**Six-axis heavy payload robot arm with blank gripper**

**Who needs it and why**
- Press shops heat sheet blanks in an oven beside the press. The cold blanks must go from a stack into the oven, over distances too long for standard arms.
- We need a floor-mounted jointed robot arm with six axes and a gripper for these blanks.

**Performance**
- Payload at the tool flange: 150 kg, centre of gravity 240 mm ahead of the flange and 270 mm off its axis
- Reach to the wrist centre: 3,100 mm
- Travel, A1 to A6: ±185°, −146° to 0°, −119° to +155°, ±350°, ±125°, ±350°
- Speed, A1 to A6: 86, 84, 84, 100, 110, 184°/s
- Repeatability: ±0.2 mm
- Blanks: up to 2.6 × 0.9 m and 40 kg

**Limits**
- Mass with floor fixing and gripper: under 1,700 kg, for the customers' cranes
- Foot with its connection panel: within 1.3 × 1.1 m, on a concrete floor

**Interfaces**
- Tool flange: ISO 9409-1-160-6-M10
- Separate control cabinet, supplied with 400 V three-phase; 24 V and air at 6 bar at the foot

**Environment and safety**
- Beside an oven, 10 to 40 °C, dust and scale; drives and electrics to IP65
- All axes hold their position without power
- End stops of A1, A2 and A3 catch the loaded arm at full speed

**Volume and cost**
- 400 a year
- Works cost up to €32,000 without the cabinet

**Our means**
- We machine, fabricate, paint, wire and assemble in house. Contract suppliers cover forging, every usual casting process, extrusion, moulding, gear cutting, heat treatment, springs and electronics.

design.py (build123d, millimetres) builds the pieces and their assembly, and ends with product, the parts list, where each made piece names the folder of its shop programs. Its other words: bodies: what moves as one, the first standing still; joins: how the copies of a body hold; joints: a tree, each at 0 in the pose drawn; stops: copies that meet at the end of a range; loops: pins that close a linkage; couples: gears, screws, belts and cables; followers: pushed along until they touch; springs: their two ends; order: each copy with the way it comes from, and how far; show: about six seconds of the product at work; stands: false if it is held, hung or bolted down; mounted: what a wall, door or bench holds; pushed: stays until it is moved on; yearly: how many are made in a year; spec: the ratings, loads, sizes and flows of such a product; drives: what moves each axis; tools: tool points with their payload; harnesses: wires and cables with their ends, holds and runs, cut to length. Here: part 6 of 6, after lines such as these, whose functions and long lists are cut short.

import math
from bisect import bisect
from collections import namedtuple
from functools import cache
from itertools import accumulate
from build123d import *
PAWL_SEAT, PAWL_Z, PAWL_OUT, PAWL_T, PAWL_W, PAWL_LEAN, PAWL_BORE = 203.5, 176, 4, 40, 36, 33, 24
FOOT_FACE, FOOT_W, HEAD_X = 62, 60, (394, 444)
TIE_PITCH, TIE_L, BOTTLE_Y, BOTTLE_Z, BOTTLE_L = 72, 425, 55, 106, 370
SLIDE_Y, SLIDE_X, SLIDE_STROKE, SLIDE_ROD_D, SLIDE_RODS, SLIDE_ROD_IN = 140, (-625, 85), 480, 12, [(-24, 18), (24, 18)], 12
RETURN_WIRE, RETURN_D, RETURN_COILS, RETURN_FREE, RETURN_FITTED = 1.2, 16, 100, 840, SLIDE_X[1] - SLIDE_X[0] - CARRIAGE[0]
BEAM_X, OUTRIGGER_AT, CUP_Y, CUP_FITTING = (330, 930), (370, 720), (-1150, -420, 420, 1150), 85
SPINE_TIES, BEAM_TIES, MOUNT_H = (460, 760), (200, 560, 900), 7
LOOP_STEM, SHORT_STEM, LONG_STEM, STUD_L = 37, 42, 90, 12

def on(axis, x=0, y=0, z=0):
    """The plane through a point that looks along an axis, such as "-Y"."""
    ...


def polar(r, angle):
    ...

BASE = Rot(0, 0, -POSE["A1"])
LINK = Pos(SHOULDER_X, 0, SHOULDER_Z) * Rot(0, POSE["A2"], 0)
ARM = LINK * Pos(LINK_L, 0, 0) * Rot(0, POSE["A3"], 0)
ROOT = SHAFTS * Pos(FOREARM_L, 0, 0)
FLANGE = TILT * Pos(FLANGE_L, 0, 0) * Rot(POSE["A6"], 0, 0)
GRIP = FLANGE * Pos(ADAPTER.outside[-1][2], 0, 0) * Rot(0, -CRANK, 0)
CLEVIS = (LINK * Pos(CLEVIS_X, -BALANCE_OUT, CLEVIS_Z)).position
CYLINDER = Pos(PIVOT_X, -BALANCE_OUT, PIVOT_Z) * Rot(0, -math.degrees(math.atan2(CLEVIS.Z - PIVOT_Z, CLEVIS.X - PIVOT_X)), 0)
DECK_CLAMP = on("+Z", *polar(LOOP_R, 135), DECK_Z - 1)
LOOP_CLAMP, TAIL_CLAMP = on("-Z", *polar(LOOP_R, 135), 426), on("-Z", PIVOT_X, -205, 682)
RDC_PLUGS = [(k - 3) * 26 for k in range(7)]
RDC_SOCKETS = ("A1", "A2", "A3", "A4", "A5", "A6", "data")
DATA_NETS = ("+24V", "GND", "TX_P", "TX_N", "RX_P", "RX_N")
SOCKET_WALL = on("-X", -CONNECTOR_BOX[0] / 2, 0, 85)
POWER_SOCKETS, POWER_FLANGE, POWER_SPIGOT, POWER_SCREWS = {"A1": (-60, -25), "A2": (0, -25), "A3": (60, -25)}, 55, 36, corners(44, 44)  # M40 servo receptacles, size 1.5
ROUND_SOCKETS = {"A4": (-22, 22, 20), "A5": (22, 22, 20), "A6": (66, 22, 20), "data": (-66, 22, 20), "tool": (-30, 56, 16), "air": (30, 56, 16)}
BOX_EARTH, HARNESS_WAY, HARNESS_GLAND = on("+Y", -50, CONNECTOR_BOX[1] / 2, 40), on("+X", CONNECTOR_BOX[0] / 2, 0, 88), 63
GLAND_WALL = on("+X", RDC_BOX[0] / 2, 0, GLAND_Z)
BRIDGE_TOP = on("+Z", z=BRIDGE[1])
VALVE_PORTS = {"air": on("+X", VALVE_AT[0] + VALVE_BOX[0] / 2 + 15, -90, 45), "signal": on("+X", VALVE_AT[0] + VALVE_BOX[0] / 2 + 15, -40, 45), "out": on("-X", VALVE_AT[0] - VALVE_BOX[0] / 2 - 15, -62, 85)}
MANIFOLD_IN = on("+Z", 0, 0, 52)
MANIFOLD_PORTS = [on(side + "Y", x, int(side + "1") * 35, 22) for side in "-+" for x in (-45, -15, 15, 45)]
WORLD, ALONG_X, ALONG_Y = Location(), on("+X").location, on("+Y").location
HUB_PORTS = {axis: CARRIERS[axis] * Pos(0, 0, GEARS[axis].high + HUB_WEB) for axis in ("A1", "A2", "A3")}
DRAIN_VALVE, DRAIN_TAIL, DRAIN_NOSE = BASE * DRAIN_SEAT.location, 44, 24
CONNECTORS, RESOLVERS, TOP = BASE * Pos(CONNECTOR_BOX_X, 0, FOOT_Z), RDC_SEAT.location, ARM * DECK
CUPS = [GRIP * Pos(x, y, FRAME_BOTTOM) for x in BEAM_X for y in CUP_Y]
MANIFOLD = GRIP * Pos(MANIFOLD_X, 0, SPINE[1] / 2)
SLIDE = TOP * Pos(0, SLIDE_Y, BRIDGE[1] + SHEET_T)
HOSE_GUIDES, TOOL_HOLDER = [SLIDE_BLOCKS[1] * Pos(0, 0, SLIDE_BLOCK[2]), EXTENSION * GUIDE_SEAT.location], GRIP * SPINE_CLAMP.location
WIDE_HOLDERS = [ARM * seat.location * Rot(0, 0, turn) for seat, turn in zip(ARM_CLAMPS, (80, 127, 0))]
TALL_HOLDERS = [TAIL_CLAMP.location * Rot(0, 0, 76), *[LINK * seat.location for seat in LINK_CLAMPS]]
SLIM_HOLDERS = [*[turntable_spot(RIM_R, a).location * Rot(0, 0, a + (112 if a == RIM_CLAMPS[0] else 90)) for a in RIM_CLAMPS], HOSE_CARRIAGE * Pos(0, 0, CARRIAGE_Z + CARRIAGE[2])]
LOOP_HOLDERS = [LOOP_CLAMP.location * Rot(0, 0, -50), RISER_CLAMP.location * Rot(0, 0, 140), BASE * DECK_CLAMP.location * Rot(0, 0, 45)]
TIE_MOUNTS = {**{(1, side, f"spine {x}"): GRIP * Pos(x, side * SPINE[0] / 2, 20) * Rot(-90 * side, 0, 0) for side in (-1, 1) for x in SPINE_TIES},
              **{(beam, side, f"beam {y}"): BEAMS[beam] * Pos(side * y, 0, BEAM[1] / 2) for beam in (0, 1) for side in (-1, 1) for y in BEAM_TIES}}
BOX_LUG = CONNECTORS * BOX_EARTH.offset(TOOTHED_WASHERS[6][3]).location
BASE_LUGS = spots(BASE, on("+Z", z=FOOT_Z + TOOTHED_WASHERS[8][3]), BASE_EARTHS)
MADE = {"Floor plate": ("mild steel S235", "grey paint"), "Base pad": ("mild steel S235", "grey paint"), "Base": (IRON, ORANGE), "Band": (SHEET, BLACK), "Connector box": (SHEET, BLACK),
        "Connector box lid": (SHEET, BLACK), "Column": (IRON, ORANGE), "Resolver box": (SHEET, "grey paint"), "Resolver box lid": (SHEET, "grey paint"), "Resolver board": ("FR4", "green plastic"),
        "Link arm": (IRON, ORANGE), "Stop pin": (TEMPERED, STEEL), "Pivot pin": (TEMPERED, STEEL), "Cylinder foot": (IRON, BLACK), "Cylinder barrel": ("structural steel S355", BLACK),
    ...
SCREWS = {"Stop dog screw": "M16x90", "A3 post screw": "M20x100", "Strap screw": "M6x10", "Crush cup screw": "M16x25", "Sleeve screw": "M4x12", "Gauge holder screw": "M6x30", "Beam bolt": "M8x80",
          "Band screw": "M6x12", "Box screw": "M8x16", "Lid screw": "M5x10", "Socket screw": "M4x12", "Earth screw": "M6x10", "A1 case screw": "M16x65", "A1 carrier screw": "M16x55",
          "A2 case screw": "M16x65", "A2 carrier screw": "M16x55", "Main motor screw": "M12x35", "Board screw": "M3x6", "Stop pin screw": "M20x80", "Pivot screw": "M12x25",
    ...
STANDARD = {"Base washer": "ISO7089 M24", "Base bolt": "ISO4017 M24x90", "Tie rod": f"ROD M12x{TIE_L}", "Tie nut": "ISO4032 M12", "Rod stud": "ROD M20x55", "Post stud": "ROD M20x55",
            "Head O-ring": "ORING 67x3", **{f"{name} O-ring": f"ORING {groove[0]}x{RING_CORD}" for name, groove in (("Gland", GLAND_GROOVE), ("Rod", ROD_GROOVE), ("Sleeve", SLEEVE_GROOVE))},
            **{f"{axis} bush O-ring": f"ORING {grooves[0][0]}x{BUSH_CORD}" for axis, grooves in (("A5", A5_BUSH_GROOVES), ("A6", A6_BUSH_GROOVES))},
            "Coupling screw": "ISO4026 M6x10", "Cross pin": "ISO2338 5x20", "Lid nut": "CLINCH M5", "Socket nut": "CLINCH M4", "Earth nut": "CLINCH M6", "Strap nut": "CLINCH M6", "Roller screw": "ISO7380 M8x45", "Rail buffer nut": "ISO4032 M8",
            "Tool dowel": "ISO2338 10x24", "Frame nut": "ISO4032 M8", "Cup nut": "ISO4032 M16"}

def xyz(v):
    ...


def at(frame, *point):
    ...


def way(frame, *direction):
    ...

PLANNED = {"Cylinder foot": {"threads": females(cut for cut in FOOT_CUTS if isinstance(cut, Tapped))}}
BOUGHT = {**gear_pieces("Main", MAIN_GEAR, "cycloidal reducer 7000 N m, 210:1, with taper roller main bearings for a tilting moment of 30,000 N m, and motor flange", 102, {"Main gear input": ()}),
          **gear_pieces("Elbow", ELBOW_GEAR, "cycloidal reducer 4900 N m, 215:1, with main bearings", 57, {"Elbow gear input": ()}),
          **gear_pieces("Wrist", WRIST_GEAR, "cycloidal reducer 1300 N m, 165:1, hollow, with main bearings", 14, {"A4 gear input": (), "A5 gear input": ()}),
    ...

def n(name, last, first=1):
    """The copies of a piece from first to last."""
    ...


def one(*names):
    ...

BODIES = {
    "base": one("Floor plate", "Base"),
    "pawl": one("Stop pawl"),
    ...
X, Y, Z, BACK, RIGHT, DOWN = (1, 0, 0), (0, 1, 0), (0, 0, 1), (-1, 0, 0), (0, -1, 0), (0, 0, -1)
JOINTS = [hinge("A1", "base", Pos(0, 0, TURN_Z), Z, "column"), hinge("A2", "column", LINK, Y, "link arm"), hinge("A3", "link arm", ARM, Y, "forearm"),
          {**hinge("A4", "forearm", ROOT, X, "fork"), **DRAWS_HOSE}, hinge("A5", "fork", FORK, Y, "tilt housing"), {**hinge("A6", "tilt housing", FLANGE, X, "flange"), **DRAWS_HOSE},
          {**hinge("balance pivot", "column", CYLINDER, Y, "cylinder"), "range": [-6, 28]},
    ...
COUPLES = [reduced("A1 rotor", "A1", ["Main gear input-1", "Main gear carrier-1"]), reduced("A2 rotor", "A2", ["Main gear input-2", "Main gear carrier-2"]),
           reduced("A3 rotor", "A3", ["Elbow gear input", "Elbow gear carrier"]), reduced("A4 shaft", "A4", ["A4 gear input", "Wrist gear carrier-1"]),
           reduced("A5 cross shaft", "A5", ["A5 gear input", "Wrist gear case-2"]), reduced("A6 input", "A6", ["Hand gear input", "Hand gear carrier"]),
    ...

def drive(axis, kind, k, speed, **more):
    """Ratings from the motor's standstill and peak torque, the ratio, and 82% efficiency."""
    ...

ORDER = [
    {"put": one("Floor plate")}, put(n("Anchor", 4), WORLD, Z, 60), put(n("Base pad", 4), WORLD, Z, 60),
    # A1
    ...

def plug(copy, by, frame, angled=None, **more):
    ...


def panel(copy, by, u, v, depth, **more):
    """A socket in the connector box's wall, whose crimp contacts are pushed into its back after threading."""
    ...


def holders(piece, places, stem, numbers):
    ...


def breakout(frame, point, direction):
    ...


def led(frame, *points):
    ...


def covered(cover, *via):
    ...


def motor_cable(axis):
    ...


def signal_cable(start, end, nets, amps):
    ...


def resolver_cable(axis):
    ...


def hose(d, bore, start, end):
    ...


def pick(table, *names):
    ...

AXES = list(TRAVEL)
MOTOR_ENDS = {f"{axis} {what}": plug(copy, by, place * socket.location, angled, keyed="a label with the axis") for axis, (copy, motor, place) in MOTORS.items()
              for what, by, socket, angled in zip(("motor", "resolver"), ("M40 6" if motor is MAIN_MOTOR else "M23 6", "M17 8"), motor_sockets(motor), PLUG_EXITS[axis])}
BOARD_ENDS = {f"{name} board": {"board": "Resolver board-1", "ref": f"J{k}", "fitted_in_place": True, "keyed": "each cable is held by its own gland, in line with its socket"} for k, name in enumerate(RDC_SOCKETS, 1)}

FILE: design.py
GLANDS = {f"{name} gland": {"by": f"Gland-{k}", "at": at(RESOLVERS * GLAND_WALL.location, y, 0, 6.5), "along": X} for k, (name, y) in enumerate(zip(RDC_SOCKETS, RDC_PLUGS), 1)}
WIDE, SLIM, SHEATH, GLAND_TO_BOARD = "conduit 40", "conduit 30", "spiral", 56
LOOP_LOW, LOOP_HIGH = DECK_CLAMP.origin.Z + LOOP_STEM, LOOP_CLAMP.origin.Z - LOOP_STEM
ROLLING_LOOP = [(*polar(r, a), z) for r, a, z in ((275, 60, LOOP_LOW), (245, 10, LOOP_LOW), (245, -22, (LOOP_LOW + LOOP_HIGH) / 2), (270, 5, LOOP_HIGH), (272, 45, LOOP_HIGH), (282, 95, LOOP_HIGH))]

ROBOT_HARNESS = {
    "name": "Robot", "after": "Valve box screw-4",
    "ends": {**{f"{axis} socket": panel(f"Main motor socket-{k}", "M40 6", *POWER_SOCKETS[axis], 12, keyed="a coded insert") for k, axis in enumerate(AXES[:3], 1)},
             **{f"{axis} socket": panel(f"Wrist motor socket-{k}", "M23 6", *ROUND_SOCKETS[axis][:2], 10, keyed="a coded insert") for k, axis in enumerate(AXES[3:], 1)},
             "data socket": panel("Data socket-1", "M23 12", *ROUND_SOCKETS["data"][:2], 10),
             "tool socket": panel("Tool socket-1", "M12 8", *ROUND_SOCKETS["tool"][:2], 10),
             "air inlet": plug("Air inlet-1", "fitting", CONNECTORS * SOCKET_WALL.location * on("-Z", *ROUND_SOCKETS["air"][:2], -10).location),
             "valve air": plug("Valve box-1", "fitting", TOP * BRIDGE_TOP.location * VALVE_PORTS["air"].location), "valve signal": plug("Valve box-1", "M12 8", TOP * BRIDGE_TOP.location * VALVE_PORTS["signal"].location),
             **pick(MOTOR_ENDS, *[f"{axis} motor" for axis in AXES], *[f"{axis} resolver" for axis in AXES[2:]]), **pick(BOARD_ENDS, *[f"{name} board" for name in RDC_SOCKETS[2:]])},
    "holds": {**holders("Wide", WIDE_HOLDERS, SHORT_STEM, range(1, 4)), **holders("Tall", TALL_HOLDERS, LONG_STEM, range(1, 4)), **holders("Slim", SLIM_HOLDERS, SHORT_STEM, range(1, 7)),
              **holders("Loop", LOOP_HOLDERS, LOOP_STEM, range(1, 4)), "box gland": {"by": "Harness gland-1", **breakout(CONNECTORS * HARNESS_WAY.location, (0, 0, -13), Z)},
              **pick(GLANDS, *[f"{name} gland" for name in RDC_SOCKETS[2:]]),
              "box": breakout(CONNECTORS, (40, 0, HARNESS_WAY.origin.Z), X), "resolvers": breakout(WORLD, (-90, 300, 486), X)},
    "runs": [*[[f"{axis} socket", length, "box"] for axis, length in zip(AXES, (169, 152, 169, 156, 156, 173))], ["data socket", 173, "box"], ["tool socket", 171, "box"], ["air inlet", 171, "box"],
             # over A1 in a spring sheath that rolls behind the band
             covered(SHEATH, "box", 68, "box gland", 305, *led(BASE, (-330, 45, LOOP_LOW)), "loop 3", 1440, *led(WORLD, *ROLLING_LOOP), "loop 1", 284, *led(WORLD, (-290, 110, 402)), "loop 2", 278, "tall 1"),
             # round the turntable to the motors of A1 and A2
             covered(SLIM, "tall 1", 385, "slim 1", 283, "slim 2", 286, "slim 3", 286, "slim 4", 286, "slim 5"),
             ["slim 5", 660, *led(WORLD, (40, 370, 580), (0, 290, 770)), "A1 motor"], ["slim 5", 515, *led(WORLD, (70, 340, 560), (170, 290, 640)), "A2 motor"], ["slim 5", 305, "data gland"],
             # the upper resolvers, under the column's tail to their board
             covered(SLIM, "tall 1", 560, *led(WORLD, (-440, 20, 570)), "slim 6"), covered("spiral", "slim 6", 222, "resolvers"),
             *[["resolvers", length, f"{axis} gland"] for axis, length in zip(AXES[2:], (335, 305, 275, 245))], *[[f"{name} gland", GLAND_TO_BOARD, f"{name} board"] for name in RDC_SOCKETS[2:]],
             # over A2, up inside the link arm, and over A3
             covered(WIDE, "tall 1", 1200, *led(WORLD, (-380, -390, 585), (-150, -450, 560), (170, -420, 620), (310, -390, 760)), "tall 2", 907, "tall 3"),
             covered(WIDE, "tall 3", 1080, *led(LINK, (1180, -470, 0), (1370, -430, -190), (1420, -220, -330)), "wide 1"),
             covered("white sleeve", "wide 1", 640, *led(ARM, (350, 70, 185), (290, -20, 230), (230, -85, 330)), "valve air"),
             covered("grey sleeve", "wide 1", 900, *led(ARM, (370, 70, 200), (330, -10, 280), (270, -50, 310), (225, -60, 250), (290, -50, 205), (320, -30, 290), (240, -35, 365)), "valve signal"),
             covered(WIDE, "wide 1", 335, "wide 2", 465, "wide 3"), ["wide 2", 585, *led(ARM, (130, 330, -170)), "A3 motor"], ["wide 2", 515, *led(ARM, (170, 340, -150)), "A3 resolver"],
             *[["wide 3", length, f"{axis} {what}"] for axis, lengths in (("A4", (400, 440)), ("A5", (255, 320)), ("A6", (295, 345))) for what, length in zip(("motor", "resolver"), lengths)]],
    "cables": [*map(motor_cable, AXES), *map(resolver_cable, AXES[2:]), signal_cable("data socket", "data board", DATA_NETS, 0.5),
               signal_cable("tool socket", "valve signal", ("TOOL_24V", "TOOL_0V", "SUCK", "BLOW", "VACUUM_OK"), 0.5), hose(10, 7, "air inlet", "valve air")]}


def resolver_lead(axis, length, *points):
    return {"name": f"{axis} resolver", "after": "Valve box screw-4", "ends": {**pick(MOTOR_ENDS, f"{axis} resolver"), **pick(BOARD_ENDS, f"{axis} board")}, "holds": pick(GLANDS, f"{axis} gland"),
            "runs": [[f"{axis} resolver", length, *led(WORLD, *points), f"{axis} gland", GLAND_TO_BOARD, f"{axis} board"]], "cables": [resolver_cable(axis)]}


HOSE_PACKAGE = {
    "name": "Hose package",
    "ends": {"valve": plug("Valve box-1", "fitting", TOP * BRIDGE_TOP.location * VALVE_PORTS["out"].location), "manifold": plug("Manifold-1", "fitting", MANIFOLD * MANIFOLD_IN.location)},
    "holds": {**holders("Slim", SLIM_HOLDERS, SHORT_STEM, [7]), **holders("Tool", [TOOL_HOLDER], LONG_STEM, [1])},
    "runs": [covered(SLIM, "valve", 1000, *led(TOP, (-600, -110, 235), (-780, 10, 230)), "slim 7"),
             covered("grey sleeve", "slim 7", 2750, *[at(place, 0, 0, SHORT_STEM) for place in HOSE_GUIDES], *led(ROOT, (-100, 190, 200)), "tool 1"), ["tool 1", 168, "manifold"]],
    "cables": [hose(10, 7, "valve", "manifold")]}

EARTH_BOND = {"name": "Earth bond", "after": "Base earth screw-1",
              "ends": {"box": {"on": "Earth screw-1", "by": "ring M6", "at": at(BOX_LUG), "out": way(BASE, *BACK), "row": way(BOX_LUG)},
                       "base": {"on": "Base earth screw-1", "by": "ring M8", "at": at(BASE_LUGS[0]), "out": way(BASE, *BACK), "row": Z}},
              "runs": [["box", 290, "base"]], "wires": [["PE", "box.1", "base.1", "10 mm2 green-yellow"]]}

OIL_DRAIN = {"name": "Oil drain", "after": "Drain fitting-1",
             "ends": {"gear": plug("Drain fitting-1", "fitting", HUB_PORTS["A1"] * Pos(0, 0, DRAIN_NOSE)), "valve": plug("Drain valve-1", "fitting", DRAIN_VALVE * on("-Z", z=-DRAIN_TAIL).location)},
             "runs": [["gear", 425, "valve"]], "cables": [hose(10, 7, "gear", "valve")]}


def cup_hoses(beam, side):
    """Two hoses from the manifold, tied along the spine and one half of a beam, to its inner and outer cup."""
    x, ports = BEAM_X[beam], MANIFOLD_PORTS[4 * (side > 0) + 2 * beam:][:2]
    cups = [4 * beam + CUP_Y.index(side * y) for y in CUP_Y[2:]]
    feed = [["port 0", 300, "spine 460"], ["port 1", 265, "spine 460", 302, "spine 760", 290, "beam 200"]] if beam else [["port 0", 290, "beam 200"], ["port 1", 265, "beam 200"]]
    return {"name": f"Cup hoses {beam + 1} {'left' if side > 0 else 'right'}",
            "ends": {**{f"port {k}": plug("Manifold-1", "fitting", MANIFOLD * port.location) for k, port in enumerate(ports)},
                     **{f"cup {k}": plug(f"Suction cup-{cup + 1}", "fitting", CUPS[cup] * Pos(0, 0, CUP_FITTING)) for k, cup in enumerate(cups)}},
            "holds": {key[2]: {"tie": f"Tie mount-{k}", **breakout(place, (0, 0, MOUNT_H + 6), X)} for k, (key, place) in enumerate(TIE_MOUNTS.items(), 1) if key[:2] == (beam, side)},
            "runs": [*feed, ["beam 200", 310, *led(GRIP, (x, side * 350, 45)), "cup 0"],
                     ["beam 200", 368, *led(GRIP, (x + 24, side * CUP_Y[2], -38)), "beam 560", 370, *led(GRIP, (x + 14, side * OUTRIGGER_AT[1], 10)), "beam 900", 335, *led(GRIP, (x, side * 1080, 45)), "cup 1"]],
            "cables": [hose(6, 4, f"port {k}", f"cup {k}") for k in (0, 1)]}


HARNESSES = [ROBOT_HARNESS, resolver_lead("A1", 395, (40, 200, 760)), resolver_lead("A2", 620, (300, 290, 670)), HOSE_PACKAGE, EARTH_BOND, OIL_DRAIN, *[cup_hoses(beam, side) for beam in (0, 1) for side in (-1, 1)]]


product = {
    "name": "Six-axis heavy payload robot arm, 150 kg at 3,100 mm, with a blank gripper",
    "yearly": 400,

    "pieces": {**{name: {"folder": name.lower().replace(" ", "_"), "material": material, "finish": finish, **PLANNED.get(name, {})} for name, (material, finish) in MADE.items()},
               **{name: {"bought": "ISO4762 " + size} for name, size in SCREWS.items()}, **{name: {"bought": size} for name, size in STANDARD.items()}, **BOUGHT},
    "bodies": BODIES,
    "joins": [*[[*one(*pair), "press"] for pair in (("Pivot pin", "Column"), ("Eye bearing outer", "Rod eye"), ("Pawl pin", "Base"), ("Dog dowel", "Stop dog"), ("Zero pin-1", "Column"), ("Zero pin-2", "Arm housing"),
                                                    ("Cross pin", "A6 shaft"), ("Cross pin", "A6 coupling"), ("Sleeve seal", "Bearing sleeve"), ("Cross shaft seal", "A6 tilt pulley"),
                                                    ("Centring cap", "Wrist fork"), ("Tool dowel", "Tool flange"), ("End cover", "Hand gear carrier"), *[(pin, "Wrist fork") for pin in n("Wrist dowel", 4)],
                                                    *[(cap, "Column") for cap in n("Hole cap", 4)])],
              *[[*one(*pair), "press"] for k in (1, 2) for pair in ((f"Pawl buffer-{k}", f"Crush cup-{k}"), (f"Strap nut-{k}", f"Band-{k}"))],
              *[[nut, "Connector box-1", "press"] for nut in (*n("Lid nut", 4), *n("Socket nut", 4), "Earth nut-1")], *[[nut, "Resolver box-1", "press"] for nut in n("Lid nut", 8, 5)],
              *[[*one("Bearing " + race, seat), "press"] for race, seat in (("6910 outer", "Arm housing"), ("6910 inner", "A4 rear pulley"), ("6907 outer", "A4 rear pulley"), ("6907 inner", "A5 rear pulley"),
                                                                            ("6907 outer-2", "Wrist fork"), ("6004 inner", "A6 front pulley"), ("6916 inner", "Bearing sleeve"), ("6005 inner", "A6 tilt pulley"),
                                                                            ("6006 inner", "A6 tilt pulley"), ("6907 inner-2", "A5 front pulley"), ("6002 outer", "A6 tilt pulley"), ("6908 outer", "Steady plate"), ("5008 outer", "Cylinder foot"))],
              *[[*one(*pair), "glue"] for pair in (*zip(n("A2 buffer", 3) + n("A3 buffer", 3), n("Stop pin", 4) + n("Elbow stop pin", 2)), *zip(n("Pulley flange", 4), ["A4 rear pulley"] * 2 + ["A5 rear pulley"] * 2),
                                                   ("Connector lid seal", "Connector box lid"), ("Resolver lid seal", "Resolver box lid"))],
              *[[f"Brush strip-{k}", f"Band-{k}", "clamp"] for k in (1, 2)],
              *[[f"Tie mount-{k}", "Gripper spine-1" if "spine" in name else f"Gripper beam-{beam + 1}", "glue"] for k, (beam, _, name) in enumerate(TIE_MOUNTS, 1)],
              *[["Gripper spine-1", copy, "weld"] for copy in ("Gripper adapter-1", *n("Beam plate", 2))]],  # TIG fillet all round
    "joints": JOINTS,
    # The ranges of the axes are the controller's; the stops of A1, A2, A3 and A5 stand just past them.
    "stops": [*[{"joint": "balance stroke", "at": end, "between": one("Piston", piece)} for end, piece in zip(JOINTS[7]["range"], ("Cylinder foot", "Cylinder head"))],
              *[{"joint": "trailing stop", "at": end, "between": one("Stop pawl", buffer)} for end, buffer in zip((0, 2 * PAWL_LEAN), n("Pawl buffer", 2))],
              *[{"joint": "hose slide", "at": end, "between": one("Hose carriage", piece)} for end, piece in ((0, "Slide block"), (SLIDE_STROKE, "Rail buffer"))]],
    "springs": [{"copy": f"Return spring-{k}", "from": ["hose carriage", at(SLIDE, SLIDE_X[1] - RETURN_FITTED, *rod)], "to": ["forearm", at(SLIDE, SLIDE_X[1], *rod)]} for k, rod in enumerate(SLIDE_RODS, 1)],
    "followers": [{"joint": "trailing stop", "between": one("Stop pawl", "Stop dog"), "pushed": True}],
    "loops": [{"between": ["piston rod", "link arm"], "at": xyz(CLEVIS), "axis": Y}],
    "couples": COUPLES,
    "drives": [drive("A1", "Main", 1, 86), drive("A2", "Main", 2, 84), drive("A3", "Main", 3, 84), drive("A4", "Wrist", 1, 100),
               drive("A5", "Wrist", 2, 110, **{"with": "A4"}), drive("A6", "Wrist", 3, 184, **{"with": "A4"})],
    "tools": [{"on": "Tool flange-1", "at": at(FLANGE, 240, 0, -270), "payload_kg": 150}],
    "harnesses": HARNESSES,
    "order": ORDER,
    "show": [{"move": {"A2": -32, "A3": 30}, "seconds": 1.2},
             {"move": {"A1": -85, "A2": -25, "A3": 15, "A4": -40, "A5": -25, "A6": 40}, "seconds": 1.5},
             {"move": {"A2": 10, "A3": 0, "A4": -100, "A5": -24.5, "A6": 106}, "seconds": 1.2},
             {"move": {"A2": -30, "A3": 25, "A5": -9.5}, "seconds": 1},
             {"move": {"A1": 105}, "seconds": 2.4},
             {"move": {"A1": 0, "A2": 0, "A3": 0, "A4": 0, "A5": 0, "A6": 0}, "seconds": 1.7}],
    "stands": False,
    "mounted": ["Floor plate-1", *n("Anchor", 4)],
    "spec": {"grams": 1465000, "volts": 400, "mates": [["Tool flange-1", "PCD 160"]], "loads": [{"in": "Cylinder barrel-1", "bar": 240}],
             "flows": [{"of": "oil", "bar": 240, "in": at(CYLINDER, HEAD_X[0] - 10, 0, 24), "out": at(CYLINDER, HEAD_X[0] - 10, BOTTLE_Y, BOTTLE_Z), "bore": 4}]},
}
